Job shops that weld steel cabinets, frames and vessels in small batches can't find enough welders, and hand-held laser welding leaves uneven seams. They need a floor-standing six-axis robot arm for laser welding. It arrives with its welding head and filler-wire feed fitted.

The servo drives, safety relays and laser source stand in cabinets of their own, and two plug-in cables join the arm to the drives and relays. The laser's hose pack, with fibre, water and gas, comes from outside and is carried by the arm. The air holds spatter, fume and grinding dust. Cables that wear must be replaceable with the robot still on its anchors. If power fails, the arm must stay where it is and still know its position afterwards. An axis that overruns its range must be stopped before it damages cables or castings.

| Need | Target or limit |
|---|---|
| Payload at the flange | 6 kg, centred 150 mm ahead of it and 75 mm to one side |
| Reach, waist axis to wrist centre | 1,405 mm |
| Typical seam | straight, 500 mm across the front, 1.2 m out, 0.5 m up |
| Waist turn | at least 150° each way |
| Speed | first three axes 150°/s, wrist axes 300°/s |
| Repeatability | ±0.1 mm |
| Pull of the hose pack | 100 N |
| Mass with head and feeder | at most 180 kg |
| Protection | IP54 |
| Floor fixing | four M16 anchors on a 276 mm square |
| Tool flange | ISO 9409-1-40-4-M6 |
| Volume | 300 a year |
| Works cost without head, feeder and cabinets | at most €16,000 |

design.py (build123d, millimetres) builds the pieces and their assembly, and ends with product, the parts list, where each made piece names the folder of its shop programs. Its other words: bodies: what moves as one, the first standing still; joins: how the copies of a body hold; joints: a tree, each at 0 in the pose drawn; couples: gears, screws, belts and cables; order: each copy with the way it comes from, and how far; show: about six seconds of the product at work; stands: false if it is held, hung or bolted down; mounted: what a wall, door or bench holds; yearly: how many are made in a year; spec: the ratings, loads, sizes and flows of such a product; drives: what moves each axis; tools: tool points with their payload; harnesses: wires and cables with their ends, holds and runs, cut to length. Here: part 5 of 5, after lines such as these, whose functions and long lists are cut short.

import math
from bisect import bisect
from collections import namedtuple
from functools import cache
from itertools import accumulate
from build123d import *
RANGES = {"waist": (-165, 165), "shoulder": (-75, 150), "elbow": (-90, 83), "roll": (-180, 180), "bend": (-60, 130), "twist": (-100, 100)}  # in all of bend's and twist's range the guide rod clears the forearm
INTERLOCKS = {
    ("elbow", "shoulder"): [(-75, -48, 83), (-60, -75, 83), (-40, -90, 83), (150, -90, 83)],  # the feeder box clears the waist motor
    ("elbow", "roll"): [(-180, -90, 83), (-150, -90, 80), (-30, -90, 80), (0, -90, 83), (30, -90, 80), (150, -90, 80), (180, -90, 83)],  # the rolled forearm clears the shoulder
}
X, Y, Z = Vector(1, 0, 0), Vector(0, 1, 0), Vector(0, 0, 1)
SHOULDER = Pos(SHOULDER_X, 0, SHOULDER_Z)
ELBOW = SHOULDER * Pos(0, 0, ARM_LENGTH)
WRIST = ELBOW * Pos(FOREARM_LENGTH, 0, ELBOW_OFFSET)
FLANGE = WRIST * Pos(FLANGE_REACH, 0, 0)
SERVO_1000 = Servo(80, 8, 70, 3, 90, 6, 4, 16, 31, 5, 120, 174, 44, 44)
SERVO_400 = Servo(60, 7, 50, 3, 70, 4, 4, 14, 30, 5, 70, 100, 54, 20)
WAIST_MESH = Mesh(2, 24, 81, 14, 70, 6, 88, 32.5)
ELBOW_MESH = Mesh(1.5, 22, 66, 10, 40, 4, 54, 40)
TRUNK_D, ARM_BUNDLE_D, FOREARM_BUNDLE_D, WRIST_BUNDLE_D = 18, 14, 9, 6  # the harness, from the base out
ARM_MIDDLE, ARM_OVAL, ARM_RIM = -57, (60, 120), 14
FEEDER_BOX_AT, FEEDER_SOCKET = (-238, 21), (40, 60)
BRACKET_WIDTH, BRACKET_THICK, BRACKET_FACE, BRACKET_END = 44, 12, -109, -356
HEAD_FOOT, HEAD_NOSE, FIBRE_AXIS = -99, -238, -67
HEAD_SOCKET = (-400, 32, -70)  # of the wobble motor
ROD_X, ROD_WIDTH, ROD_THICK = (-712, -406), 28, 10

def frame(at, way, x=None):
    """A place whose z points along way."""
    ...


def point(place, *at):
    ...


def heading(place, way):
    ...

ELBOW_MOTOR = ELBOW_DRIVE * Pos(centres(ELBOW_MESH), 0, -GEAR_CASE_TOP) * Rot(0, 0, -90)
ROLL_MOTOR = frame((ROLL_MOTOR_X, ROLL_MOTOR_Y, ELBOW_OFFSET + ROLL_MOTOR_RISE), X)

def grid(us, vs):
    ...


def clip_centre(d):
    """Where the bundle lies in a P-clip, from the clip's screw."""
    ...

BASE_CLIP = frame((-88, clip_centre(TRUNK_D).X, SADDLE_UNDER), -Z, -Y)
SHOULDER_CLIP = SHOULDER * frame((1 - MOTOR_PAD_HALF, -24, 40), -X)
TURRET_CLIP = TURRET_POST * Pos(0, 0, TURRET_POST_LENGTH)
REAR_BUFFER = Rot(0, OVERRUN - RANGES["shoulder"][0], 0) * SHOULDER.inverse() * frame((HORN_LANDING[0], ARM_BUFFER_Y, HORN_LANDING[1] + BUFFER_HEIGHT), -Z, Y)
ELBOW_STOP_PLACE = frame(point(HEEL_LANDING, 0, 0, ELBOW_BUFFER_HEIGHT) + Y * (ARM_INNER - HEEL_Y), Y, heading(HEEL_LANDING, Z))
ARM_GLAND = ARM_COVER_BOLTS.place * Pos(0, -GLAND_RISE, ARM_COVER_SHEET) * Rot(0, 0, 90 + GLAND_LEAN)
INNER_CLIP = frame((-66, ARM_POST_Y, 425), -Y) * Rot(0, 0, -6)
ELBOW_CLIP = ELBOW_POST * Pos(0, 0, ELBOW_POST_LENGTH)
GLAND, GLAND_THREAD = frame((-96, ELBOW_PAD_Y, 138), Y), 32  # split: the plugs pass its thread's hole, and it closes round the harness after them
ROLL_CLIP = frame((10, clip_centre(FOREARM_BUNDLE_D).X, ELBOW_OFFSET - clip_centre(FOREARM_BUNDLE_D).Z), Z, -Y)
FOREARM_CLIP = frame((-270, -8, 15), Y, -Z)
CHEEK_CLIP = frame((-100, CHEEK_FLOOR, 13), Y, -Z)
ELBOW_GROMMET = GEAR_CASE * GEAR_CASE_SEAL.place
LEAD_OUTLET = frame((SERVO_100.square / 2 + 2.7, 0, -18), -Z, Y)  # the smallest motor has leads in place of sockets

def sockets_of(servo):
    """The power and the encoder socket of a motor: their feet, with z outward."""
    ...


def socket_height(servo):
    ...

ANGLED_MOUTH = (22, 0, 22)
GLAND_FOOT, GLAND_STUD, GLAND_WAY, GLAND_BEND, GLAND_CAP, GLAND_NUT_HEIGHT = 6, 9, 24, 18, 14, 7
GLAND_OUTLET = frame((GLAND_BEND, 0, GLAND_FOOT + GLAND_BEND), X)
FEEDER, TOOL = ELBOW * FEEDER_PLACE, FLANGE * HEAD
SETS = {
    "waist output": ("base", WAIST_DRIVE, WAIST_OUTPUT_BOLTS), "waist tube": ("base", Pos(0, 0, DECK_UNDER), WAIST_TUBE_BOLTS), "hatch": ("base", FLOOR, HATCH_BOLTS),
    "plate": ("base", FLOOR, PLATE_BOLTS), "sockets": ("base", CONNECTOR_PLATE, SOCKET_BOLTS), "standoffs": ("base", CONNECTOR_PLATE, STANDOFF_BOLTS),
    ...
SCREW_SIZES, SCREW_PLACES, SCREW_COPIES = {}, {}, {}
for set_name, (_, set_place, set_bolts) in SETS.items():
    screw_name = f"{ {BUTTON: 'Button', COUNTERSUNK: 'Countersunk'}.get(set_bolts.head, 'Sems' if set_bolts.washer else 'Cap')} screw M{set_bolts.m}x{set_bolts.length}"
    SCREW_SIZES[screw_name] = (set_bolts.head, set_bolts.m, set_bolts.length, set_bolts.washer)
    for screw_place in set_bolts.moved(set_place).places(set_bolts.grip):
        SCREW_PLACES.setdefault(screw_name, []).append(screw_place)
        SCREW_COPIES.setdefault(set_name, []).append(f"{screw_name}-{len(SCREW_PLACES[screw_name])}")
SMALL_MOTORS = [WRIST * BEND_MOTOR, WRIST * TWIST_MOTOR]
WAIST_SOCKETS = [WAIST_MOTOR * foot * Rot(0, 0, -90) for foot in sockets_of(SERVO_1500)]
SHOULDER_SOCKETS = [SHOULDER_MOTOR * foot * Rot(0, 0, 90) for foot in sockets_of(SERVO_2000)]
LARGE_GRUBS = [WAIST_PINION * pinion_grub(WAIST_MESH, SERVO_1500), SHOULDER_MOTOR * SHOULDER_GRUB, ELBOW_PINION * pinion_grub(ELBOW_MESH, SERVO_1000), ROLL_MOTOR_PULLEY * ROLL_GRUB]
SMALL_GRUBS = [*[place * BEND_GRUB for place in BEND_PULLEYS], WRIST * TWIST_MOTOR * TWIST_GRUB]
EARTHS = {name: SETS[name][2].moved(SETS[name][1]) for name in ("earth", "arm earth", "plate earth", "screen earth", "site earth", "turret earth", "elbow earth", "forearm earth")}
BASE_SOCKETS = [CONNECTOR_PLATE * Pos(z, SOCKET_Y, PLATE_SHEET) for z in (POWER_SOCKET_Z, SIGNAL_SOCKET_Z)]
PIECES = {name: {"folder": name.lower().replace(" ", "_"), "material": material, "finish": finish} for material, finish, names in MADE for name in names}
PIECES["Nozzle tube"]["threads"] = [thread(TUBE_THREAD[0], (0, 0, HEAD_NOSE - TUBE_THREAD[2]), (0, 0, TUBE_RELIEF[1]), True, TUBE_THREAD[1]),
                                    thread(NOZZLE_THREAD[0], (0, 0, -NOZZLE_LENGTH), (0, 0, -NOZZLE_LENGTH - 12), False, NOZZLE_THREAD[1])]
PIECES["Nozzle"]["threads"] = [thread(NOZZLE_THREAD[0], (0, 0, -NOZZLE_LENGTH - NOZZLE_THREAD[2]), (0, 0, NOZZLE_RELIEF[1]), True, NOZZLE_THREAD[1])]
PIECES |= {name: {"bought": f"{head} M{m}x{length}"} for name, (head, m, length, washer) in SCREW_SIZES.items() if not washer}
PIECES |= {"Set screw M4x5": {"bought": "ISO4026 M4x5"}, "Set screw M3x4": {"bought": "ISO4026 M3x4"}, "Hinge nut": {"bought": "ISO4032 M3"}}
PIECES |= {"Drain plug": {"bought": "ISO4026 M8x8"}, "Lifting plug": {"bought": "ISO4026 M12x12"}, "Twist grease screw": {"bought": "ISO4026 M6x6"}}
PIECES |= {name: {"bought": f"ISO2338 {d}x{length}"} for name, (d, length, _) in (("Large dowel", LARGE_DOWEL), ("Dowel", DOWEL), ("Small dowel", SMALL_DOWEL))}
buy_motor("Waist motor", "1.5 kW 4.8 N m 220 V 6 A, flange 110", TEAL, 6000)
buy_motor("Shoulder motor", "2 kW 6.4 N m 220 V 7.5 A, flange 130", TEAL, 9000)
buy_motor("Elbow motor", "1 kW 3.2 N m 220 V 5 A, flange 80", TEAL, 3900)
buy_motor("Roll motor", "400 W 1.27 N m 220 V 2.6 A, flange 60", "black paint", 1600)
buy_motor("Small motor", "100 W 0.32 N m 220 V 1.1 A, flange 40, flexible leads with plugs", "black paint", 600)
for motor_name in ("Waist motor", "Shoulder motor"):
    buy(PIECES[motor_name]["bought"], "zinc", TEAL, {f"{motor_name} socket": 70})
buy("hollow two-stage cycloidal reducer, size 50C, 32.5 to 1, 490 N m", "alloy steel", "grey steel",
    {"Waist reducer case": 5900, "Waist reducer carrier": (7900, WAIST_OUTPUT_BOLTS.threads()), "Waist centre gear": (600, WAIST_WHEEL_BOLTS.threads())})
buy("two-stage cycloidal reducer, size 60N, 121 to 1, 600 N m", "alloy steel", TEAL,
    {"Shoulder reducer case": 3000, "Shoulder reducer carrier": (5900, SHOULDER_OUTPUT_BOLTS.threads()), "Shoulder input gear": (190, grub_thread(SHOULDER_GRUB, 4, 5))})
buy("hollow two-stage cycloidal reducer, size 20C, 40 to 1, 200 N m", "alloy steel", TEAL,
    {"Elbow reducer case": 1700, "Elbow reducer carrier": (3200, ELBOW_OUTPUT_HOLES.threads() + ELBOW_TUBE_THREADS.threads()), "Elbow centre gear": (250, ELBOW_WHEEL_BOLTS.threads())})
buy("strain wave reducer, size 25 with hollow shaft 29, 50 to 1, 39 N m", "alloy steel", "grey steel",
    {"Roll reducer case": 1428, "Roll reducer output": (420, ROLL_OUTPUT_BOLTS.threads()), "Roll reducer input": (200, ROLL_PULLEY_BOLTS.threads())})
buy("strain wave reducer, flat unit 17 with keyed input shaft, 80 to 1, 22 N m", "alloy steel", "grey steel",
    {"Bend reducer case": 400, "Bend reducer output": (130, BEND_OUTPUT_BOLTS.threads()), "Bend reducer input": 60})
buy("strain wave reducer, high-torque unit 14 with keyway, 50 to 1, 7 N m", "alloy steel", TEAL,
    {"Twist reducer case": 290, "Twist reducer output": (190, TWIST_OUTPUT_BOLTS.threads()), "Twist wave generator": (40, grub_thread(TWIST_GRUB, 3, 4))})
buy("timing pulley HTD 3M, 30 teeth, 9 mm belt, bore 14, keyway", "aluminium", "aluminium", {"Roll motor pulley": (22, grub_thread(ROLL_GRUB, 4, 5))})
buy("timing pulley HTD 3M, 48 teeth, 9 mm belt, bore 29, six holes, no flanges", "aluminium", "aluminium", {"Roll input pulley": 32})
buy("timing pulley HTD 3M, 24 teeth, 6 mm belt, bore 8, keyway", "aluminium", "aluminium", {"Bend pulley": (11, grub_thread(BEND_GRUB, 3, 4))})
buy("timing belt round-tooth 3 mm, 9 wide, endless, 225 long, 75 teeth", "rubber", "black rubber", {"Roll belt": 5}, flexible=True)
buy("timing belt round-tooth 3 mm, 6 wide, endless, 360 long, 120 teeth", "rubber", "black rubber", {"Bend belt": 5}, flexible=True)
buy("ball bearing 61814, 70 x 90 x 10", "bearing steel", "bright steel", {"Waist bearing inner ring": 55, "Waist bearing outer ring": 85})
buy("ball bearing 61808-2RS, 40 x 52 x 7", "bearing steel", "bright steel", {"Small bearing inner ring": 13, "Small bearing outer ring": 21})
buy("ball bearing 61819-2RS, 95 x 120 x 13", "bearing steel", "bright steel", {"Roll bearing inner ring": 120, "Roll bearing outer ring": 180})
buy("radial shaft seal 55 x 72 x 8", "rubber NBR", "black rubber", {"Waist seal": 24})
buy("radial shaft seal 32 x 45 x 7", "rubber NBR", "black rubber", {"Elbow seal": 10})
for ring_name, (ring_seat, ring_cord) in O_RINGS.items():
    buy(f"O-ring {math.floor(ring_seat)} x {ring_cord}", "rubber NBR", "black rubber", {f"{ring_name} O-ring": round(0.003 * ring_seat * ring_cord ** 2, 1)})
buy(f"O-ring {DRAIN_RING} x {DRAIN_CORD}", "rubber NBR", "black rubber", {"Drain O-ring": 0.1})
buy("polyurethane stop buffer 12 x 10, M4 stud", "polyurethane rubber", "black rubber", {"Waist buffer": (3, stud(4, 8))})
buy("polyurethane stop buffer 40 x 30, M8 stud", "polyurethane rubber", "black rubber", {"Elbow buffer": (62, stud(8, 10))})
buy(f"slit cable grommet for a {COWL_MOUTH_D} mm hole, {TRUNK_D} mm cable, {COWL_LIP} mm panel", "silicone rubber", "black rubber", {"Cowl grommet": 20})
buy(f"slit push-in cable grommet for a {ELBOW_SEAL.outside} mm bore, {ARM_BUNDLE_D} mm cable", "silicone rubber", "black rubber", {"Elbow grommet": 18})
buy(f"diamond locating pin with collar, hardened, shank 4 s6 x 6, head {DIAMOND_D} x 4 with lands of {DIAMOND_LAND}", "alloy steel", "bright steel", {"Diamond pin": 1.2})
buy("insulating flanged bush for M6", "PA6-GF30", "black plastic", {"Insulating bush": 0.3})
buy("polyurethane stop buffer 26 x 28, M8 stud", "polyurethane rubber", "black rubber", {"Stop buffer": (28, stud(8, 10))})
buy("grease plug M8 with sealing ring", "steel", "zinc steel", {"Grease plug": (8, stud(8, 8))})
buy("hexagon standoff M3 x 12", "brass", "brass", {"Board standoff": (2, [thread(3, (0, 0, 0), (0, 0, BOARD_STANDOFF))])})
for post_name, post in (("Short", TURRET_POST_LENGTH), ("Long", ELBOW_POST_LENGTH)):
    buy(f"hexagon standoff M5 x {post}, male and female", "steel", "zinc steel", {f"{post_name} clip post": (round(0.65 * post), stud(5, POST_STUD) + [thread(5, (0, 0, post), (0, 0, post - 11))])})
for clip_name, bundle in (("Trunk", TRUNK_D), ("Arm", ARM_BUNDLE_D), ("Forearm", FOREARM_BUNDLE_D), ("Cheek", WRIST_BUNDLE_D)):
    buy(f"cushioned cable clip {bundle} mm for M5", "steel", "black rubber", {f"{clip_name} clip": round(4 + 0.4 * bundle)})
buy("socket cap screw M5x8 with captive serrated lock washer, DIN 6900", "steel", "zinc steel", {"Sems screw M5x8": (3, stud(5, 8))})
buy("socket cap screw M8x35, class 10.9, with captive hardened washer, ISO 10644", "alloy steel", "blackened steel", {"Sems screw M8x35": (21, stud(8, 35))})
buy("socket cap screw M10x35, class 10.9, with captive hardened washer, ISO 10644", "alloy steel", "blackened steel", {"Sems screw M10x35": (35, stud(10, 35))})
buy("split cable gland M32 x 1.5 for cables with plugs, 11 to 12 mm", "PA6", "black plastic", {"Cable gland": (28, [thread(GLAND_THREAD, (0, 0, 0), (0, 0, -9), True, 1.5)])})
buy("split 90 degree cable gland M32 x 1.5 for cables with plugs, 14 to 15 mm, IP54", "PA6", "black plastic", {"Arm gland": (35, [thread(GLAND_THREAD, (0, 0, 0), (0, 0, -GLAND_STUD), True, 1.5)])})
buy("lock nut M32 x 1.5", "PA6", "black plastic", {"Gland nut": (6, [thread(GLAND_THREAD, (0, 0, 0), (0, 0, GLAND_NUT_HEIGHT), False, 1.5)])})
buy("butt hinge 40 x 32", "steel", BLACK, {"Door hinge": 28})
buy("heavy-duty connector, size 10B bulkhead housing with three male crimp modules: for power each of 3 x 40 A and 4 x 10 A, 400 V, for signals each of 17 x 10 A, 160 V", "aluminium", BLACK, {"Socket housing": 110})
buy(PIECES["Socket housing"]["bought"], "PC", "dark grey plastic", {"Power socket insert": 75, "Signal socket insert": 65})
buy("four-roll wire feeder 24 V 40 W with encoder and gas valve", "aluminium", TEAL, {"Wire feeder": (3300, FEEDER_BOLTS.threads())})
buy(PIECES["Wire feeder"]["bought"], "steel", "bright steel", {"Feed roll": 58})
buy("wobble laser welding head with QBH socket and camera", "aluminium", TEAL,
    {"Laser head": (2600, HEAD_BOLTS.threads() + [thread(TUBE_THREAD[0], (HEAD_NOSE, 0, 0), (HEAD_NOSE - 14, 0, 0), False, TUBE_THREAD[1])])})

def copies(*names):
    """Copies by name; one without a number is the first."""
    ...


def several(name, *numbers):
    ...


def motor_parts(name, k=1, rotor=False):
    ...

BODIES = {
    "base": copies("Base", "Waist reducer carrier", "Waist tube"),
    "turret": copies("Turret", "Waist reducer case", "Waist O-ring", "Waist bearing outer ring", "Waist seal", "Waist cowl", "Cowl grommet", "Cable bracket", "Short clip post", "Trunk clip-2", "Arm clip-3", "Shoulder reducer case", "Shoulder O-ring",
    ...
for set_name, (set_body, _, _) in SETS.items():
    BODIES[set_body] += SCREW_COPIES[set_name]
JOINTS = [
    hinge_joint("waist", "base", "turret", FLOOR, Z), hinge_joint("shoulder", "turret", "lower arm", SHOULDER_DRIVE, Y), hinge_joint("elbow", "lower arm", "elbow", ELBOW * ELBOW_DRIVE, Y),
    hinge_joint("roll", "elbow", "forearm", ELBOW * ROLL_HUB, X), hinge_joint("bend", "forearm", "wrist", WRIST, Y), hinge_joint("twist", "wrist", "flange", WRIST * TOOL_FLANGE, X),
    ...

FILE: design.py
# At waist and elbow the carrier stands and the case turns with the motor, so the centre gear runs against the joint.
COUPLES = [
    {"follows": "waist gear", "drive": "waist", "ratio": -WAIST_MESH.ratio, "between": copies("Waist centre gear", "Waist reducer carrier"), "unit": True},
    {"follows": "waist rotor", "drive": "waist gear", "ratio": -WAIST_MESH.wheel / WAIST_MESH.pinion, "between": copies("Waist pinion", "Waist wheel")},
    {"follows": "shoulder rotor", "drive": "shoulder", "ratio": 121, "between": copies("Shoulder input gear", "Shoulder reducer carrier"), "unit": True},
    {"follows": "elbow gear", "drive": "elbow", "ratio": -ELBOW_MESH.ratio, "between": copies("Elbow centre gear", "Elbow reducer carrier"), "unit": True},
    {"follows": "elbow rotor", "drive": "elbow gear", "ratio": -ELBOW_MESH.wheel / ELBOW_MESH.pinion, "between": copies("Elbow pinion", "Elbow wheel")},
    {"follows": "roll input", "drive": "roll", "ratio": -50, "between": copies("Roll reducer input", "Roll reducer output"), "unit": True},
    {"follows": "roll rotor", "drive": "roll input", "between": copies("Roll motor pulley", "Roll input pulley"), "belt": "Roll belt-1"},
    {"follows": "bend input", "drive": "bend", "ratio": -80, "between": copies("Bend reducer input", "Bend reducer output"), "unit": True},
    {"follows": "bend rotor", "drive": "bend input", "between": several("Bend pulley", 1, 2), "belt": "Bend belt-1"},
    {"follows": "twist rotor", "drive": "twist", "ratio": -50, "between": copies("Twist wave generator", "Twist reducer output"), "unit": True},
]
# Rated and peak torques are the lesser of what the reducer bears and what the motor gives through it, at 80% for a cycloidal and 70% for a strain wave gear.
DRIVES = [{"joint": joint, "by": [f"{motor}-{k}", f"{motor} rotor-{k}"], "rated": rated, "peak": peak, "speed": speed, "brake": True} for joint, motor, k, rated, peak, speed in (
    ("waist", "Waist motor", 1, 420, 1200, 175), ("shoulder", "Shoulder motor", 1, 600, 1500, 175), ("elbow", "Elbow motor", 1, 200, 500, 185),
    ("roll", "Roll motor", 1, 39, 98, 330), ("bend", "Small motor", 1, 18, 43, 360), ("twist", "Small motor", 2, 7, 23, 600))]


# ================================================================ order of assembly
def put(way, travel, *names):
    step = {"put": [name if name[0] == "@" else copies(name)[0] for name in names]}
    return step | {"from": list(way), "travel": travel} if travel else step


def start(*names):
    return put(None, 0, *names)


def screw_in(name):
    _, place, bolts = SETS[name]
    return put(heading(place * bolts.place, Z), bolts.length + bolts.sunk + 10, *SCREW_COPIES[name])


def set_screw(m, k):
    return put(heading((LARGE_GRUBS if m == 4 else SMALL_GRUBS)[k - 1], Z), 15, f"Set screw M{m}x{m + 1}-{k}")


def group(name, *steps):
    return {"group": name, "steps": list(steps)}


def bearing(name, k=1):
    return f"{name} bearing inner ring-{k}", f"{name} bearing outer ring-{k}"


def looped_on(name):
    """A belt is looped over its pulleys while the motor is loose, then tensioned in the slots."""
    return {"put": copies(name), "in_place": "wound"}


ORDER = [
    group("waist reducer", start("Waist reducer case", "Waist reducer carrier", "Waist centre gear"), put(Z, 30, "Waist O-ring"), put(Z, 40, "Waist wheel"), screw_in("waist wheel"), put(Z, 30, *bearing("Waist")),
          put(-Z, 30, "Large dowel")),
    group("turret", start("Turret"), put(-Z, 80, "Waist seal"), put(-Z, 80, "@waist reducer"), screw_in("waist case")),
    group("waist stop", start("Stop block"), put(-Y, 40, "Waist buffer"), put(Y, 40, "Waist buffer-2")),
    start("Base"), put(Z, 40, "@waist stop"), screw_in("waist stop"), put(Z, 70, "Drain O-ring"), put(Z, 100, "@turret"), screw_in("waist output"),
    group("waist tube", start("Waist tube"), put(Z, 130, "Waist tube O-ring")), put(-Z, 220, "@waist tube"), screw_in("waist tube"),
    group("waist motor", start(*motor_parts("Waist motor", 1, True)), put(-Z, 60, "Waist flange O-ring"), put(-Z, 50, "Waist pinion"), set_screw(4, 1)), put(Z, 80, "@waist motor"), screw_in("waist motor"),
    put(Z, 40, "Waist cowl"), screw_in("cowl"), put(Z, 150, "Cable bracket"), screw_in("cable bracket"), put(Y, 20, "Short clip post"), put(Z, 20, *several("Grease plug", 1, 3)), put(Y, 20, "Grease plug-2"), screw_in("site earth"),
    group("shoulder reducer", start("Shoulder reducer case", "Shoulder reducer carrier"), put(Y, 30, "Shoulder O-ring"), put(-Y, 30, "Large dowel-2")), put(-Y, 80, "@shoulder reducer"), screw_in("shoulder case"),
    group("shoulder motor", start(*motor_parts("Shoulder motor", 1, True)), put(-Y, 60, "Shoulder flange O-ring"), put(-Y, 50, "Shoulder input gear"), set_screw(4, 2)), put(Y, 100, "@shoulder motor"), screw_in("shoulder motor"),

    group("lower arm", start("Lower arm"), put(Y, 20, *several("Drain O-ring", 2, 3)), put(-Y, 20, *several("Drain plug", 1, 2)), put(X, 30, *several("Stop buffer", 1, 2)), put(heading(REAR_BUFFER, Z), 30, "Stop buffer-3")),
    put(-Y, 60, "@lower arm"), screw_in("shoulder output"),
    group("elbow reducer", start("Elbow reducer case", "Elbow reducer carrier", "Elbow centre gear"), put(Y, 30, "Elbow O-ring"), put(Y, 40, "Elbow wheel"), screw_in("elbow wheel"), put(Y, 30, *bearing("Small")),
          put(-Y, 30, "Large dowel-3")),
    group("elbow motor", start(*motor_parts("Elbow motor", 1, True)), put(-Y, 60, "Elbow flange O-ring"), put(-Y, 50, "Elbow pinion"), set_screw(4, 3)),
    group("roll reducer", start("Roll reducer case", "Roll reducer output", "Roll reducer input"), put(-X, 30, "Roll input pulley"), screw_in("roll pulley")),
    group("roll motor", start(*motor_parts("Roll motor", 1, True)), put(X, 50, "Roll motor bracket"), screw_in("roll motor"), put(X, 40, "Roll motor pulley"), set_screw(4, 4)),
    group("elbow tube", start("Elbow tube"), put(Y, 90, "Elbow tube O-ring")),
    group("elbow", start("Elbow housing"), put(Y, 140, "@elbow reducer"), put(Y, 90, "Gear case"), screw_in("elbow case"), put(-Y, 150, "@elbow tube"), screw_in("elbow tube"), put(Y, 30, "Elbow seal"),
          put(Y, 20, "Grease plug-4"), put(Y, 60, "@elbow motor"), screw_in("elbow motor"),
          {"put": ["@roll motor"], "path": [[-5, 9.3, 2], [-22, 0, 10], [0, 0, 110]]}, looped_on("Roll belt"), put(X, 110, "@roll reducer"), screw_in("roll case"), screw_in("roll bracket"),
          put(Y, 20, "Long clip post")),
    put(Y, 60, "@elbow"), screw_in("elbow output"), put(-Y, 40, *several("Arm cap", 1, 2)), screw_in("shoulder cap"), screw_in("elbow cap"),
    group("roll hub", start("Roll hub"), put(-X, 30, *bearing("Roll"))),
    put(X, 30, "Small dowel"), put(X, 40, "@roll hub"), screw_in("roll output"), put(X, 160, "Roll sleeve"), screw_in("roll sleeve"),
    put(X, 20, "Dowel-2"), put(X, 30, "Forearm"), screw_in("forearm"),
    group("bend reducer", start("Bend reducer case", "Bend reducer output", "Bend reducer input"), put(Y, 20, "Small dowel-2")),
    put(X, 130, "Wrist body"), put(-Y, 50, "@bend reducer"), screw_in("bend case"), screw_in("bend output"),
    group("twist drive", start(*motor_parts("Small motor", 2, True)), put(X, 40, "Twist flange O-ring"), put(X, 40, "Twist adapter"), screw_in("twist motor"), put(X, 30, "Twist wave generator"), set_screw(3, 3),
          put(X, 30, "Twist O-ring"), put(-Z, 15, "Twist grease screw"), put(Z, 15, "Twist grease screw-2")),
    put(X, 110, "@twist drive"), put(X, 40, "Twist reducer case", "Twist reducer output"), screw_in("twist case"), put(X, 20, "Small dowel-3"), put(X, 20, "Tool flange"), screw_in("twist output"),
    group("trunnion", start("Trunnion"), put(-Y, 20, *bearing("Small", 2))), put(Y, 50, "@trunnion"), screw_in("trunnion"),
    group("bend motor", start(*motor_parts("Small motor", 1, True)), put(-Y, 40, "Bend motor plate"), screw_in("bend motor"), put(-Y, 30, "Bend pulley"), set_screw(3, 1)),
    put(-Y, 120, "@bend motor"), put(-Y, 30, "Bend pulley-2"), set_screw(3, 2), looped_on("Bend belt"), screw_in("bend plate"),
    group("connector plate", start("Connector plate"), put(-X, 30, "Socket housing", "Power socket insert"), put(-X, 30, "Socket housing-2", "Signal socket insert"), screw_in("sockets"),
          put(X, 20, *several("Board standoff", 1, 2, 3, 4)), screw_in("standoffs"), put(X, 20, "Battery board"), screw_in("board"), screw_in("plate earth"), screw_in("screen earth")),
    screw_in("turret earth"), screw_in("arm earth"), screw_in("elbow earth"), screw_in("forearm earth"),
    group("arm cover", start("Arm cover"), put(Y, 20, "Arm gland"), put(-Y, 20, "Gland nut")),
    group("saddle", start("Harness saddle"), put(-Z, 20, "Trunk clip"), screw_in("base clip")), put(-X, 220, "@saddle"), screw_in("saddle"),
    put(-Y, 70, "Arm clip"), screw_in("inner clip"), put(Y, 20, "Trunk clip-2"), screw_in("turret clip"), put(-X, 20, "Arm clip-3"), screw_in("shoulder clip"),
    put(Y, 20, "Arm clip-2"), screw_in("elbow clip"), put(Z, 80, "Forearm clip-2"), screw_in("roll clip"),
    put(Y, 90, "Forearm clip"), screw_in("forearm clip"), put(Y, 30, "Cheek clip"), screw_in("cheek clip"), screw_in("earth"),
    put(Y, 60, "@arm cover"), screw_in("arm cover"), put(-Y, 20, "Arm panel"), screw_in("arm panel"), put(Y, 20, "Cable gland"), put(Y, 20, "Elbow grommet"),
    {"put": copies("Cowl grommet"), "path": [[0, 0, 6], [0, 45, 0]]},
    group("elbow stop", start("Elbow stop"), put(heading(ELBOW_STOP_PLACE, -X), 20, "Elbow buffer")), put(Y, 20, "@elbow stop"), screw_in("elbow stop"),
    put(-X, 20, "Plate gasket"), put(-X, 60, "@connector plate"), screw_in("plate"), put(-Z, 20, "Hatch gasket"), put(-Z, 20, "Base hatch"), screw_in("hatch"),
    put(-Y, 30, "Cover gasket"), put(-Y, 30, "Forearm cover"), screw_in("near cover"), put(Y, 30, "Cover gasket-2"), put(Y, 30, "Forearm cover-2"), screw_in("far cover"),
    put(Z, 30, "Elbow lid"), screw_in("lid"), put(Z, 20, "Lifting plug"), put(Z, 30, "Feeder shelf"), screw_in("shelf"),
    group("feeder", start("Feeder tray"), put(Z, 40, "Feeder insulator"), {"put": copies("Wire feeder", *several("Feed roll", 1, 2, 3, 4)), "path": [[0, 0, 36], [0, -230, 0]]},
          put(-Z, 20, *several("Insulating bush", 1, 2, 3, 4)), screw_in("feeder")),
    group("hood", start("Feeder hood"), put(Z, 20, *several("Door hinge", 1, 2)), put(-Y, 50, "Feeder door"), screw_in("rear hinge"), screw_in("front hinge"), put(-Z, 20, *several("Hinge nut", *range(1, 9)))),
    put(Z, 40, "@feeder"), screw_in("tray"), put(Z, 220, "@hood"), screw_in("hood top"), screw_in("hood"), screw_in("door"),
    group("hose rest", start("Hose rest"), put(-Y, 20, "Rear gusset"), put(Y, 20, "Front gusset", "Rear gusset-2")), put(Z, 30, "@hose rest"), screw_in("rest"),
    put(X, 20, "Locating ring", "Dowel"), put(X, 20, "Tool bracket"), screw_in("tool"),
    group("head plate", start("Head plate"), put(-heading(TOOL, Z), 20, "Small dowel-4", "Diamond pin"), put(heading(TOOL, Z), 20, "Small dowel-5", "Diamond pin-2")),
    put(heading(TOOL, Z), 30, "Guide rod"), screw_in("rod"), put(heading(TOOL, Z), 30, "Fibre eye"), screw_in("eye"), put(heading(TOOL, Z), 30, "@head plate"), screw_in("head plate"),
    put(heading(TOOL, Z), 30, "Laser head"), screw_in("head"), put(heading(TOOL, X), 30, "Nozzle tube"), put(heading(TOOL, X), 30, "Nozzle"),
]


# ================================================================ harnesses
# The six servo drives, the feeder's driver and the safety relays stand in the controller's cabinet; two cables join it to the base.
# Rails, all but the last from the cabinet, behind its breaker and fuses:
#   motor phases, 220 V three-phase, one drive an axis: 6, 7.5, 5, 2.6, 1.1 and 1.1 A, and 18, 22.5, 15, 7.8, 3.3 and 3.3 A at peak;
#     power socket, the first three axes on its 40 A pins 1 to 9, the others on its 10 A pins 10 to 18. Further on they pass contacts of 28, 28, 20, 9, 5 and 5 A
#   brakes, 24 V, one relay output an axis: 0.8, 0.9, 0.5, 0.4, 0.3 and 0.3 A; signal socket, pins 25 to 36
#   encoders, 5 V 0.15 A each and one RS-485 pair to each drive's feedback input; signal socket, pins 1 to 24
#   wire feeder, 24 V: motor 1.7 A from its driver, gas valve 0.3 A from an output, encoder to a counter input; signal socket, pins 37 to 44
#   encoder back-up, 3.6 V 0.1 mA an axis, from the two lithium cells on the battery board, through diodes and a 50 mA fuse
# Earth: one chain from the power socket's leading contact over connector plate, base, turret, lower arm, elbow and forearm to the wrist's motor, 0.09 ohm at its end.
# Each ring terminal has a barrel for both its wires, so that the chain stays whole when a screw is out. The other motors have their own earth wires as well.
# Each pair's screen has a drain wire, and these cross every plug two to a pin. They end on the encoder's earthed case and, by the signal socket's pins 45 to 51, on its drive's screen clamp.
# The stop buttons on cabinet and pendant open the drives' safe-torque-off inputs and the brake relays; the brakes close by their springs.
# All wires are fine-stranded, and the screened pairs thin: they lie loose in their sleeves, so each twists by itself in the hollow axes.
# Outside the castings they run in closed sleeves of silicone-coated glass: a second insulation that sheds spatter, and that the plugs and the glands clamp.
def plug_end(copy, plug, mouth, way=Z):
    return {"on": copy, "by": plug, "at": list(mouth.position), "out": list(heading(mouth, way)), "row": list(heading(mouth, X if way == Z else Y))}


def motor_ends(axis, copies_, plugs, mouths, way=Z):
    return {f"{axis} {use}": plug_end(*words, way) for use, *words in zip(("power", "encoder"), copies_, plugs, mouths)}


def mouths(motor, servo):
    return [motor * foot * Pos(0, 0, socket_height(servo)) for foot in sockets_of(servo)]


def ring_end(name, out):
    place = EARTHS[name].place
    return {name: {"on": SCREW_COPIES[name][0], "by": "ring M5", "at": list(place.position), "out": list(out), "row": list(heading(place, Z))}}


def inline_ends(unit, out, mate):
    """One half of each plug pair where two harnesses part. No two pairs within reach of each other have the same housing."""
    body, row, plugs = INLINE_PLUGS[unit]
    return {name: {"by": plug, "body": body, "at": list(at), "out": list(out), "row": list(row), "mates": f"{mate}.{name}"} for name, (plug, at) in plugs.items()}


def clip_hold(copy, place, d):
    return {"by": copy, "at": list(point(place, clip_centre(d))), "along": list(heading(place, Y))}


def entry_hold(copy, place):
    """A gland or grommet, which closes round the fitted harness."""
    return {"by": copy, "at": list(place.position), "along": list(heading(place, Z)), "after": copy}


def run(cover, *via):
    return {"via": [list(stop) if isinstance(stop, (tuple, Vector)) else stop for stop in via]} | ({"cover": cover} if cover else {})


def pins(end, count, before=0):
    return [f"{end}.{before + k + 1}" for k in range(count)]


def wires(cores, starts, ends):
    return [[net, a, b, f"AWG{size} {colour} PTFE flex 600 V", load] for (net, size, colour, load), a, b in zip(cores, starts, ends)]


def motor_wires(axis, starts, ends, earth=False):
    """Phases, earth and brake of an axis. The last motor's earth is the end of the chain, so only its own leads have that wire."""
    k, (gauge, amps, brake_amps) = list(RANGES).index(axis) + 1, MOTOR_WIRES[axis]
    cores = [(f"J{k} U", gauge, "red", amps), (f"J{k} V", gauge, "white", amps), (f"J{k} W", gauge, "black", amps), ("PE", min(gauge, 22), "green-yellow", 0),
             (f"J{k} BRAKE+", 24, "orange", brake_amps), (f"J{k} BRAKE-", 24, "grey", brake_amps)]
    return [wire for wire in wires(cores, starts, ends) if earth or (axis, wire[0]) != ("twist", "PE")]


def encoder_cores(axis):
    k = list(RANGES).index(axis) + 1
    return [(f"J{k} 5V", "brown", 0.15), (f"J{k} 0V", "white", 0.15), (f"J{k} DATA+", "green", 0.05), (f"J{k} DATA-", "yellow", 0.05), (f"BAT{k}", "red", 0.001), ("GND", "black", 0.001)]


def pairs(cores, *sides):
    """Cores two by two, each pair twisted and screened. Each side: its end, the pins before these cores, and the first pin of the drain wires."""
    (start, first, first_drain), (end, last, last_drain) = sides
    rows = [[net, str(first + pin), str(last + pin), colour, load] for pin, (net, colour, load) in enumerate(cores, 1)]
    return [{"kind": "2x0.14 screened robot cable, FEP", "d": 2.4, "from": start, "to": end,
             "cores": [*rows[k:k + 2], ["SCREEN", str(first_drain + k // 4), str(last_drain + k // 4), "bare 0.08 mm2", 0]]} for k in range(0, len(rows), 2)]


def encoder_side(end, place=0):
    """An encoder takes eight pins of a plug, the last two for its screens."""
    return end, 8 * place, 8 * place + 7


def earth_chain(size, *pins):
    return [["PE", a, b, size] for a, b in zip(pins, pins[1:])]


BARE, TWISTED, BRAID, SLEEVE = None, "twisted", "braid", "sleeve"
MOTOR_WIRES = dict(zip(RANGES, ((16, 6, 0.8), (16, 7.5, 0.9), (16, 5, 0.5), (22, 2.6, 0.4), (24, 1.1, 0.3), (24, 1.1, 0.3))))  # gauge, amps of a phase and of the brake
ARM_PLUGS = {"roll phases": "Mini-Fit 2x3", "elbow phases": "Mega-Fit 2x3", "wrist phases": "Micro-Fit 2x6", "24 V": "Micro-Fit 2x3", "elbow signals": "DF11 2x11", "wrist signals": "DF11 2x8"}
INLINE_PLUGS = {
    "arm": ("lower arm", X, {name: (plug, point(SHOULDER, ARM_MIDDLE + x, y, 358)) for (name, plug), (x, y) in zip(ARM_PLUGS.items(), grid((-20, 0, 23), (-120, -136)))}),  # behind the lower arm's panel
    "wrist": ("elbow", Y, {"wrist power": ("Micro-Fit 2x6", point(ELBOW, -46, 4, 122)), "wrist encoder": ("DF11 2x8", point(ELBOW, -46, 4, 138))}),  # under the elbow's lid
    **{axis: ("forearm", Y, {f"{axis} power": (f"Micro-Fit 2x{poles}", point(WRIST, -216, y, -7)), f"{axis} encoder": (f"DF11 2x{poles + 1}", point(WRIST, -216, y, 9))})
       for axis, y, poles in (("bend", -8, 3), ("twist", 14, 4))},  # behind the forearm's far cover
}
SIGNAL_EARTH = 52  # the earth contact on the frame of the signal socket's 51 pins: it takes the outer screen of the controller's cable
ENDS = {
    "power": plug_end("Socket housing-1", "heavy-duty 21", BASE_SOCKETS[0] * Pos(0, 0, 2), -Z) | {"drawn": "Power socket insert-1", "amps": 40},
    "signal": plug_end("Socket housing-2", f"heavy-duty {SIGNAL_EARTH}", BASE_SOCKETS[1] * Pos(0, 0, 2), -Z) | {"drawn": "Signal socket insert-1", "amps": 10},
    **{name: plug_end("Power socket insert-1", "ferrule", BASE_SOCKETS[0] * Pos(6, v, 2), -Z) for name, v in (("leading earth", -28), ("second earth", 28))},
    "cells": {"board": "Battery board-1", "ref": "J1"},
    **ring_end("plate earth", -Y), **ring_end("screen earth", Y), **ring_end("earth", -Z), **ring_end("turret earth", Z),
    **motor_ends("waist", several("Waist motor socket", 1, 2), ("M23 6", "M23 9"), [place * Pos(ANGLED_MOUTH) for place in WAIST_SOCKETS], X),
    **motor_ends("shoulder", several("Shoulder motor socket", 1, 2), ("M23 8", "M23 12"), [place * Pos(ANGLED_MOUTH) for place in SHOULDER_SOCKETS], X),
    **inline_ends("arm", -Z, "Elbow"),
}
ELBOW_ENDS = {
    **inline_ends("arm", Z, "Arm"), **ring_end("arm earth", Z), **ring_end("elbow earth", -X),
    **motor_ends("elbow", copies("Elbow motor", "Elbow motor brake"), ("M23 6", "M12 8"), mouths(ELBOW * ELBOW_MOTOR, SERVO_1000)),
    **motor_ends("roll", ["Roll motor encoder-1"] * 2, ("Mini-Fit 2x3", "DF11 2x4"), mouths(ELBOW * ROLL_MOTOR, SERVO_400)),
    **inline_ends("wrist", -X, "Forearm"),
    "feeder": plug_end("Wire feeder-1", "M17 9", FEEDER * Pos(*FEEDER_SOCKET, -10), -Z) | {"after": "@feeder"},
}
HOLDS = {
    "base": clip_hold("Trunk clip-1", BASE_CLIP, TRUNK_D), "turret": clip_hold("Trunk clip-2", TURRET_CLIP, TRUNK_D), "shoulder": clip_hold("Arm clip-3", SHOULDER_CLIP, ARM_BUNDLE_D),
    "arm": entry_hold("Arm gland-1", SHOULDER * ARM_GLAND * GLAND_OUTLET * Pos(0, 0, GLAND_CAP / 2)),
    "breakout": {"at": list(point(SHOULDER * ARM_GLAND, 0, 0, -GLAND_STUD)), "along": list(Y)},  # the sleeve ends behind the gland
}
ELBOW_HOLDS = {
    "inner": clip_hold("Arm clip-1", SHOULDER * INNER_CLIP, ARM_BUNDLE_D), "elbow": clip_hold("Arm clip-2", ELBOW * ELBOW_CLIP, ARM_BUNDLE_D),
    "gland": entry_hold("Cable gland-1", ELBOW * GLAND * Pos(0, 0, 6)), "grommet": entry_hold("Elbow grommet-1", ELBOW * ELBOW_GROMMET),
}
RUNS = [
    run(BRAID, "power", 250, (-220, -60, 44), "base"), run(BRAID, "signal", 265, (-235, -14, 85), (-190, -22, 40), "base"), run(BRAID, "cells", 235, (-200, 60, 45), "base"),
    run(BARE, "leading earth", 95, (-256, -62, 66), "plate earth"), run(BARE, "plate earth", 170, (-255, -45, 76), (-220, -40, 36), "earth"), run(BARE, "earth", 130, (-175, -30, 40), "base"),
    run(BARE, "second earth", 245, (-220, 25, 40), "base"), run(BARE, "signal", 80, (-258, -30, 98), "screen earth"),
    run(SLEEVE, "base", 372, (-25, 0, 45), (0, 0, 100), (0, 0, 220), "turret"),  # twists in the waist's tube
    run(SLEEVE, "turret", 225, (5, 30, 385), (30, 62, 330), "waist power"), run(SLEEVE, "turret", 225, (5, 30, 400), (30, 68, 360), "waist encoder"),
    run(SLEEVE, "turret", 200, (15, 25, 385), (42, 60, 345), "shoulder power"), run(SLEEVE, "turret", 245, (15, 40, 395), (42, 98, 350), "shoulder encoder"),
    run(BARE, "turret", 150, (60, -24, 385), "turret earth"), run(SLEEVE, "turret", 155, (50, -5, 386), "shoulder"),
    run(SLEEVE, "shoulder", 520, (70, 30, 520), (25, 90, 570), (70, -30, 585), "arm"),  # a free loop over the shoulder
    run(SLEEVE, "arm", 49, "breakout"), *[run(BARE, "breakout", 88, name) for name in ARM_PLUGS],
]
ELBOW_RUNS = [
    *[run(BARE, name, 70, "inner") for name in ARM_PLUGS], run(BARE, "inner", 50, "arm earth"),
    run(SLEEVE, "inner", 335, (140, -115, 905), (160, -113, 955), point(ELBOW, 0, -70, 0), "grommet"),  # twists in the elbow's tube
    run(SLEEVE, "grommet", 140, "elbow"),
    run(SLEEVE, "elbow", 125, (142, 121, 1145), "elbow power"), run(SLEEVE, "elbow", 150, (142, 141, 1140), "elbow encoder"), run(SLEEVE, "elbow", 310, (130, 100, 1160), (40, 105, 1100), (-10, 85, 1110), "feeder"),
    run(SLEEVE, "elbow", 240, (150, 135, 1165), (95, 140, 1160), "gland"),
    run(BRAID, "gland", 150, (62, 5, 1130), (55, -32, 1126), "roll power"), run(BRAID, "gland", 150, (62, 5, 1136), (55, -32, 1136), "roll encoder"),
    run(BRAID, "gland", 95, "wrist power"), run(BRAID, "gland", 95, "wrist encoder"), run(BARE, "gland", 110, (105, 22, 1105), "elbow earth"),
]
THICK_EARTH, THIN_EARTH = (f"AWG{gauge} green-yellow PTFE flex 600 V" for gauge in (16, 18))
WIRES = earth_chain("2.5 mm2 green-yellow flex", "leading earth.1", "plate earth.1", "earth.1") + earth_chain(THICK_EARTH, "earth.1", "turret earth.1", "elbow phases.6")
WIRES += earth_chain(THIN_EARTH, f"signal.{SIGNAL_EARTH}", "screen earth.1")
ELBOW_WIRES = earth_chain(THICK_EARTH, "elbow phases.6", "arm earth.1", "elbow earth.1") + earth_chain(THIN_EARTH, "elbow earth.1", "wrist power.10")
FOREARM_WIRES = earth_chain(THIN_EARTH, "wrist power.10", "forearm earth.1", "twist power.4")
CABLES, ELBOW_CABLES, FOREARM_CABLES = [], [], []
# The plugs that an axis passes after the base's sockets, one for each harness: the pins of its motor, and the sides of its encoder.
WAYS = {
    "waist": ([], []), "shoulder": ([], []),
    "elbow": ([pins("elbow phases", 4) + pins("24 V", 2, 4)], [encoder_side("elbow signals")]), "roll": ([pins("roll phases", 6)], [encoder_side("elbow signals", 1)]),
    **{axis: ([pins(end, 6, 6 * k) for end in ("wrist phases", "wrist power")], [encoder_side(end, k) for end in ("wrist signals", "wrist encoder")]) for k, axis in enumerate(("bend", "twist"))},
}
for k, (axis, (motor_way, encoder_way)) in enumerate(WAYS.items()):
    sockets = pins("power", 3, 3 * k) + (pins("power", 1, 18 + k) if k < 3 else pins("second earth", 1)) + pins("signal", 2, 24 + 2 * k)
    motor_way, encoder_way, cores = [sockets, *motor_way, pins(f"{axis} power", 6)], [*encoder_way, encoder_side(f"{axis} encoder")], encoder_cores(axis)
    for listed, starts, ends in zip((WIRES, ELBOW_WIRES, FOREARM_WIRES), motor_way, motor_way[1:]):
        listed += motor_wires(axis, starts, ends)
    plug, before, drain = encoder_way[0]
    CABLES += pairs(cores[:4], ("signal", 4 * k, 45 + k), (plug, before, drain)) + pairs(cores[4:], ("cells", 2 * k, 13 + k // 2), (plug, before + 4, drain + 1))
    for listed, *sides in zip((ELBOW_CABLES, FOREARM_CABLES), encoder_way, encoder_way[1:]):
        listed += pairs(cores, *sides)
FEED_WIRES = [("FEED MOTOR+", 22, "red", 1.7), ("FEED MOTOR-", 22, "black", 1.7), ("FEED VALVE+", 22, "orange", 0.3), ("FEED VALVE-", 22, "grey", 0.3)]
FEED_CORES, FEED_SIDE = [(f"FEED {net}", colour, 0.05) for net, colour in (("5V", "brown"), ("0V", "white"), ("A", "green"), ("B", "yellow"))], ("elbow signals", 16, 21)
WIRES += wires(FEED_WIRES, pins("signal", 4, 36), pins("24 V", 4))
ELBOW_WIRES += wires(FEED_WIRES, pins("24 V", 4), pins("feeder", 4))
CABLES += pairs(FEED_CORES, ("signal", 40, 51), FEED_SIDE)
ELBOW_CABLES += pairs(FEED_CORES, FEED_SIDE, ("feeder", 4, 9))
WIRED = SCREW_COPIES["earth"][0]


def motor_leads(axis, k, holds, runs):
    """The leads that a wrist motor comes with."""
    return {"name": f"{axis.capitalize()} motor", "after": WIRED, "ends": {"motor": plug_end(f"Small motor-{k}", "lead", SMALL_MOTORS[k - 1] * LEAD_OUTLET), **inline_ends(axis, X, "Forearm")},
            "holds": holds, "runs": runs, "wires": motor_wires(axis, pins("motor", 6, 8), pins(f"{axis} power", 6), True),
            "cables": pairs(encoder_cores(axis), encoder_side("motor"), encoder_side(f"{axis} encoder"))}


def beside_rod(x):
    return list(point(TOOL, x, ROD_WIDTH / 2 + 3, BRACKET_FACE + ROD_THICK / 2))


UP_THE_ROD = list(heading(TOOL, -X))
HARNESSES = [
    # It goes in finished, by the box's mouth: its plugs pass the waist's tube, the cowl, and the arm's loose cover and gland nut one by one.
    {"name": "Arm", "after": WIRED, "ends": ENDS, "holds": HOLDS, "runs": RUNS, "wires": WIRES, "cables": CABLES},
    # It goes in finished, from the elbow's far side: its flat plugs pass down the elbow's tube, and in by the gland's hole.
    {"name": "Elbow", "after": WIRED, "ends": ELBOW_ENDS, "holds": ELBOW_HOLDS, "runs": ELBOW_RUNS, "wires": ELBOW_WIRES, "cables": ELBOW_CABLES},
    # Its small plugs pass the roll's sleeve one by one. With the two in the elbow pulled, the roll's belt comes off over it.
    {"name": "Forearm", "after": WIRED, "ends": {**inline_ends("wrist", X, "Elbow"), **inline_ends("bend", -X, "Bend motor"), **inline_ends("twist", -X, "Twist motor"), **ring_end("forearm earth", -X)},
     "holds": {"roll": clip_hold("Forearm clip-2", ELBOW * ROLL_CLIP, FOREARM_BUNDLE_D), "forearm": clip_hold("Forearm clip-1", WRIST * FOREARM_CLIP, FOREARM_BUNDLE_D)},
     "runs": [run(BARE, "wrist power", 52, "roll"), run(BARE, "wrist encoder", 60, "roll"), run(BRAID, "roll", 350, "forearm"),  # twists in the roll's sleeve
              run(BARE, "forearm", 49, "bend power"), run(BARE, "forearm", 53, "bend encoder"), run(BARE, "forearm", 52, "twist power"), run(BARE, "forearm", 55, "twist encoder"),
              run(BARE, "forearm", 210, point(WRIST, -220, 12, -24), point(WRIST, -160, 46, -26), "forearm earth")],
     "wires": FOREARM_WIRES, "cables": FOREARM_CABLES},
    motor_leads("bend", 1, {}, [run(TWISTED, "motor", 60, "bend power"), run(TWISTED, "motor", 65, "bend encoder")]),
    # A tie round the motor holds the leads on the wrist's side of the bend axis, and the cheek's clip on the forearm's; no plug or crimp lies between them.
    motor_leads("twist", 2, {"wrist": {"tie": "Small motor-2", "at": list(point(SMALL_MOTORS[1] * LEAD_OUTLET, 0, 0, 10)), "along": list(X)}, "cheek": clip_hold("Cheek clip-1", WRIST * CHEEK_CLIP, WRIST_BUNDLE_D)},
                [run(BARE, "motor", 10, "wrist"), run(BARE, "wrist", 163, point(WRIST, 0, 40, 0), point(WRIST, -2, 60, 0), point(WRIST, -28, 72, 0), "cheek"),
                 *[run(TWISTED, "cheek", 130, point(WRIST, -140, 56, z), point(WRIST, -180, 30, z), f"twist {use}") for use, z in (("power", -6), ("encoder", 7))]]),
    # At the eye the head's lead joins the laser source's own hose pack. That pack, with fibre, water, gas, camera lead and wire conduit, is left out
    {"name": "Head", "ends": {"head": plug_end("Laser head-1", "M12 4", TOOL * frame(HEAD_SOCKET, -X)), "source": {"by": "open", "body": "flange", "at": beside_rod(ROD_X[0] + 8), "out": list(heading(TOOL, X))}},
     "holds": {name: {"tie": "Guide rod-1", "at": beside_rod(x), "along": UP_THE_ROD} for name, x in (("low", -550), ("high", -640))},
     "runs": [["head", 125, "low", 91, "high", 65, "source"]],
     "cables": [{"kind": "4x0.25 screened robot cable", "d": 5.2, "from": "head", "to": "source",
                 "cores": [[net, str(pin), str(pin), colour, 1] for pin, (net, colour) in enumerate(zip(("+15V", "0V", "-15V", "WOBBLE"), ("brown", "white", "green", "yellow")), 1)]}]},
]

# A straight seam 600 long, 1200 out and 500 high, with the beam pushing at 10 degrees; then round to a nozzle cleaner.
SEAM = [(-22.3, 19.7, -10.6, 30.5, 47.3, -32.6), (-14, 15, -4.6, 25.2, 42.3, -23.2), (-5.1, 12.5, -1.6, 17.5, 38.6, -10.9), (4.1, 12.4, -1.4, 7.8, 36.5, 3.5), (13.1, 14.6, -4.1, -2.5, 36.6, 18.3)]
LIFTED, AT_CLEANER = (13, 16, -16, -2, 48, 18), (145, 10, 0, 0, 38, 0)


def move(angles, seconds):
    return {"move": dict(zip(RANGES, angles)), "seconds": seconds}

product = {
    "name": "Six-axis laser welding arm",
    "yearly": 300,
    "pieces": PIECES,
    "bodies": BODIES,
    "joins": [[*copies(a, b), how] for a, b, how in (
        # The glue of the bearings is a retaining compound that a puller breaks. Lip seals, dowels and the elbow's grommet are sold oversize, and drawn at their nominal size
        ("Waist bearing inner ring", "Waist wheel", "press"), ("Waist bearing outer ring", "Turret", "glue"), ("Waist seal", "Turret", "press"),
        ("Small bearing inner ring", "Elbow wheel", "press"), ("Small bearing outer ring", "Gear case", "glue"), ("Elbow seal", "Gear case", "press"),
        ("Roll bearing inner ring", "Roll hub", "press"), ("Roll bearing outer ring", "Elbow housing", "press"), ("Small bearing outer ring-2", "Wrist body", "glue"),
        ("Small bearing inner ring-2", "Trunnion", "press"), ("Dowel", "Tool flange", "press"), ("Front gusset", "Hose rest", "weld"), ("Rear gusset", "Hose rest", "weld"),
        ("Elbow grommet", "Gear case", "press"), ("Rear gusset-2", "Hose rest", "weld"), ("Dowel-2", "Roll hub", "press"),
        *[(f"Large dowel-{k}", f"{name} reducer carrier", "press") for k, name in enumerate(("Waist", "Shoulder", "Elbow"), 1)],
        *[(f"Small dowel-{k}", name, "press") for k, name in enumerate(("Roll reducer output", "Bend reducer output", "Twist reducer output", *["Head plate"] * 2), 1)],
        *[(pin, "Head plate", "press") for pin in several("Diamond pin", 1, 2)])],
    "joints": JOINTS,
    "interlocks": [{"joint": joint, "depends_on": other, "limits": [{"at": at, "range": span} for at, *span in rows]} for (joint, other), rows in INTERLOCKS.items()],
    "couples": COUPLES,
    "drives": DRIVES,
    "tools": [{"on": "Tool flange-1", "at": list(FLANGE.position), "payload_kg": 6}],
    "harnesses": HARNESSES,
    "order": ORDER,
    "show": [move(SEAM[0], 0.8), *[move(pose, 0.6) | {"steady": True} for pose in SEAM[1:]], move(LIFTED, 0.4), move(AT_CLEANER, 1.4), move([0] * len(RANGES), 1.5)],
    "stands": False,
    "mounted": ["Base-1"],
    "spec": {"grams": 157000, "flows": [{"of": "argon", "bar": 0.2, "in": list(point(TOOL, HEAD_NOSE - 8, 0, 0)), "out": list(point(TOOL, -2, 0, 0)), "bore": 3}]},
}
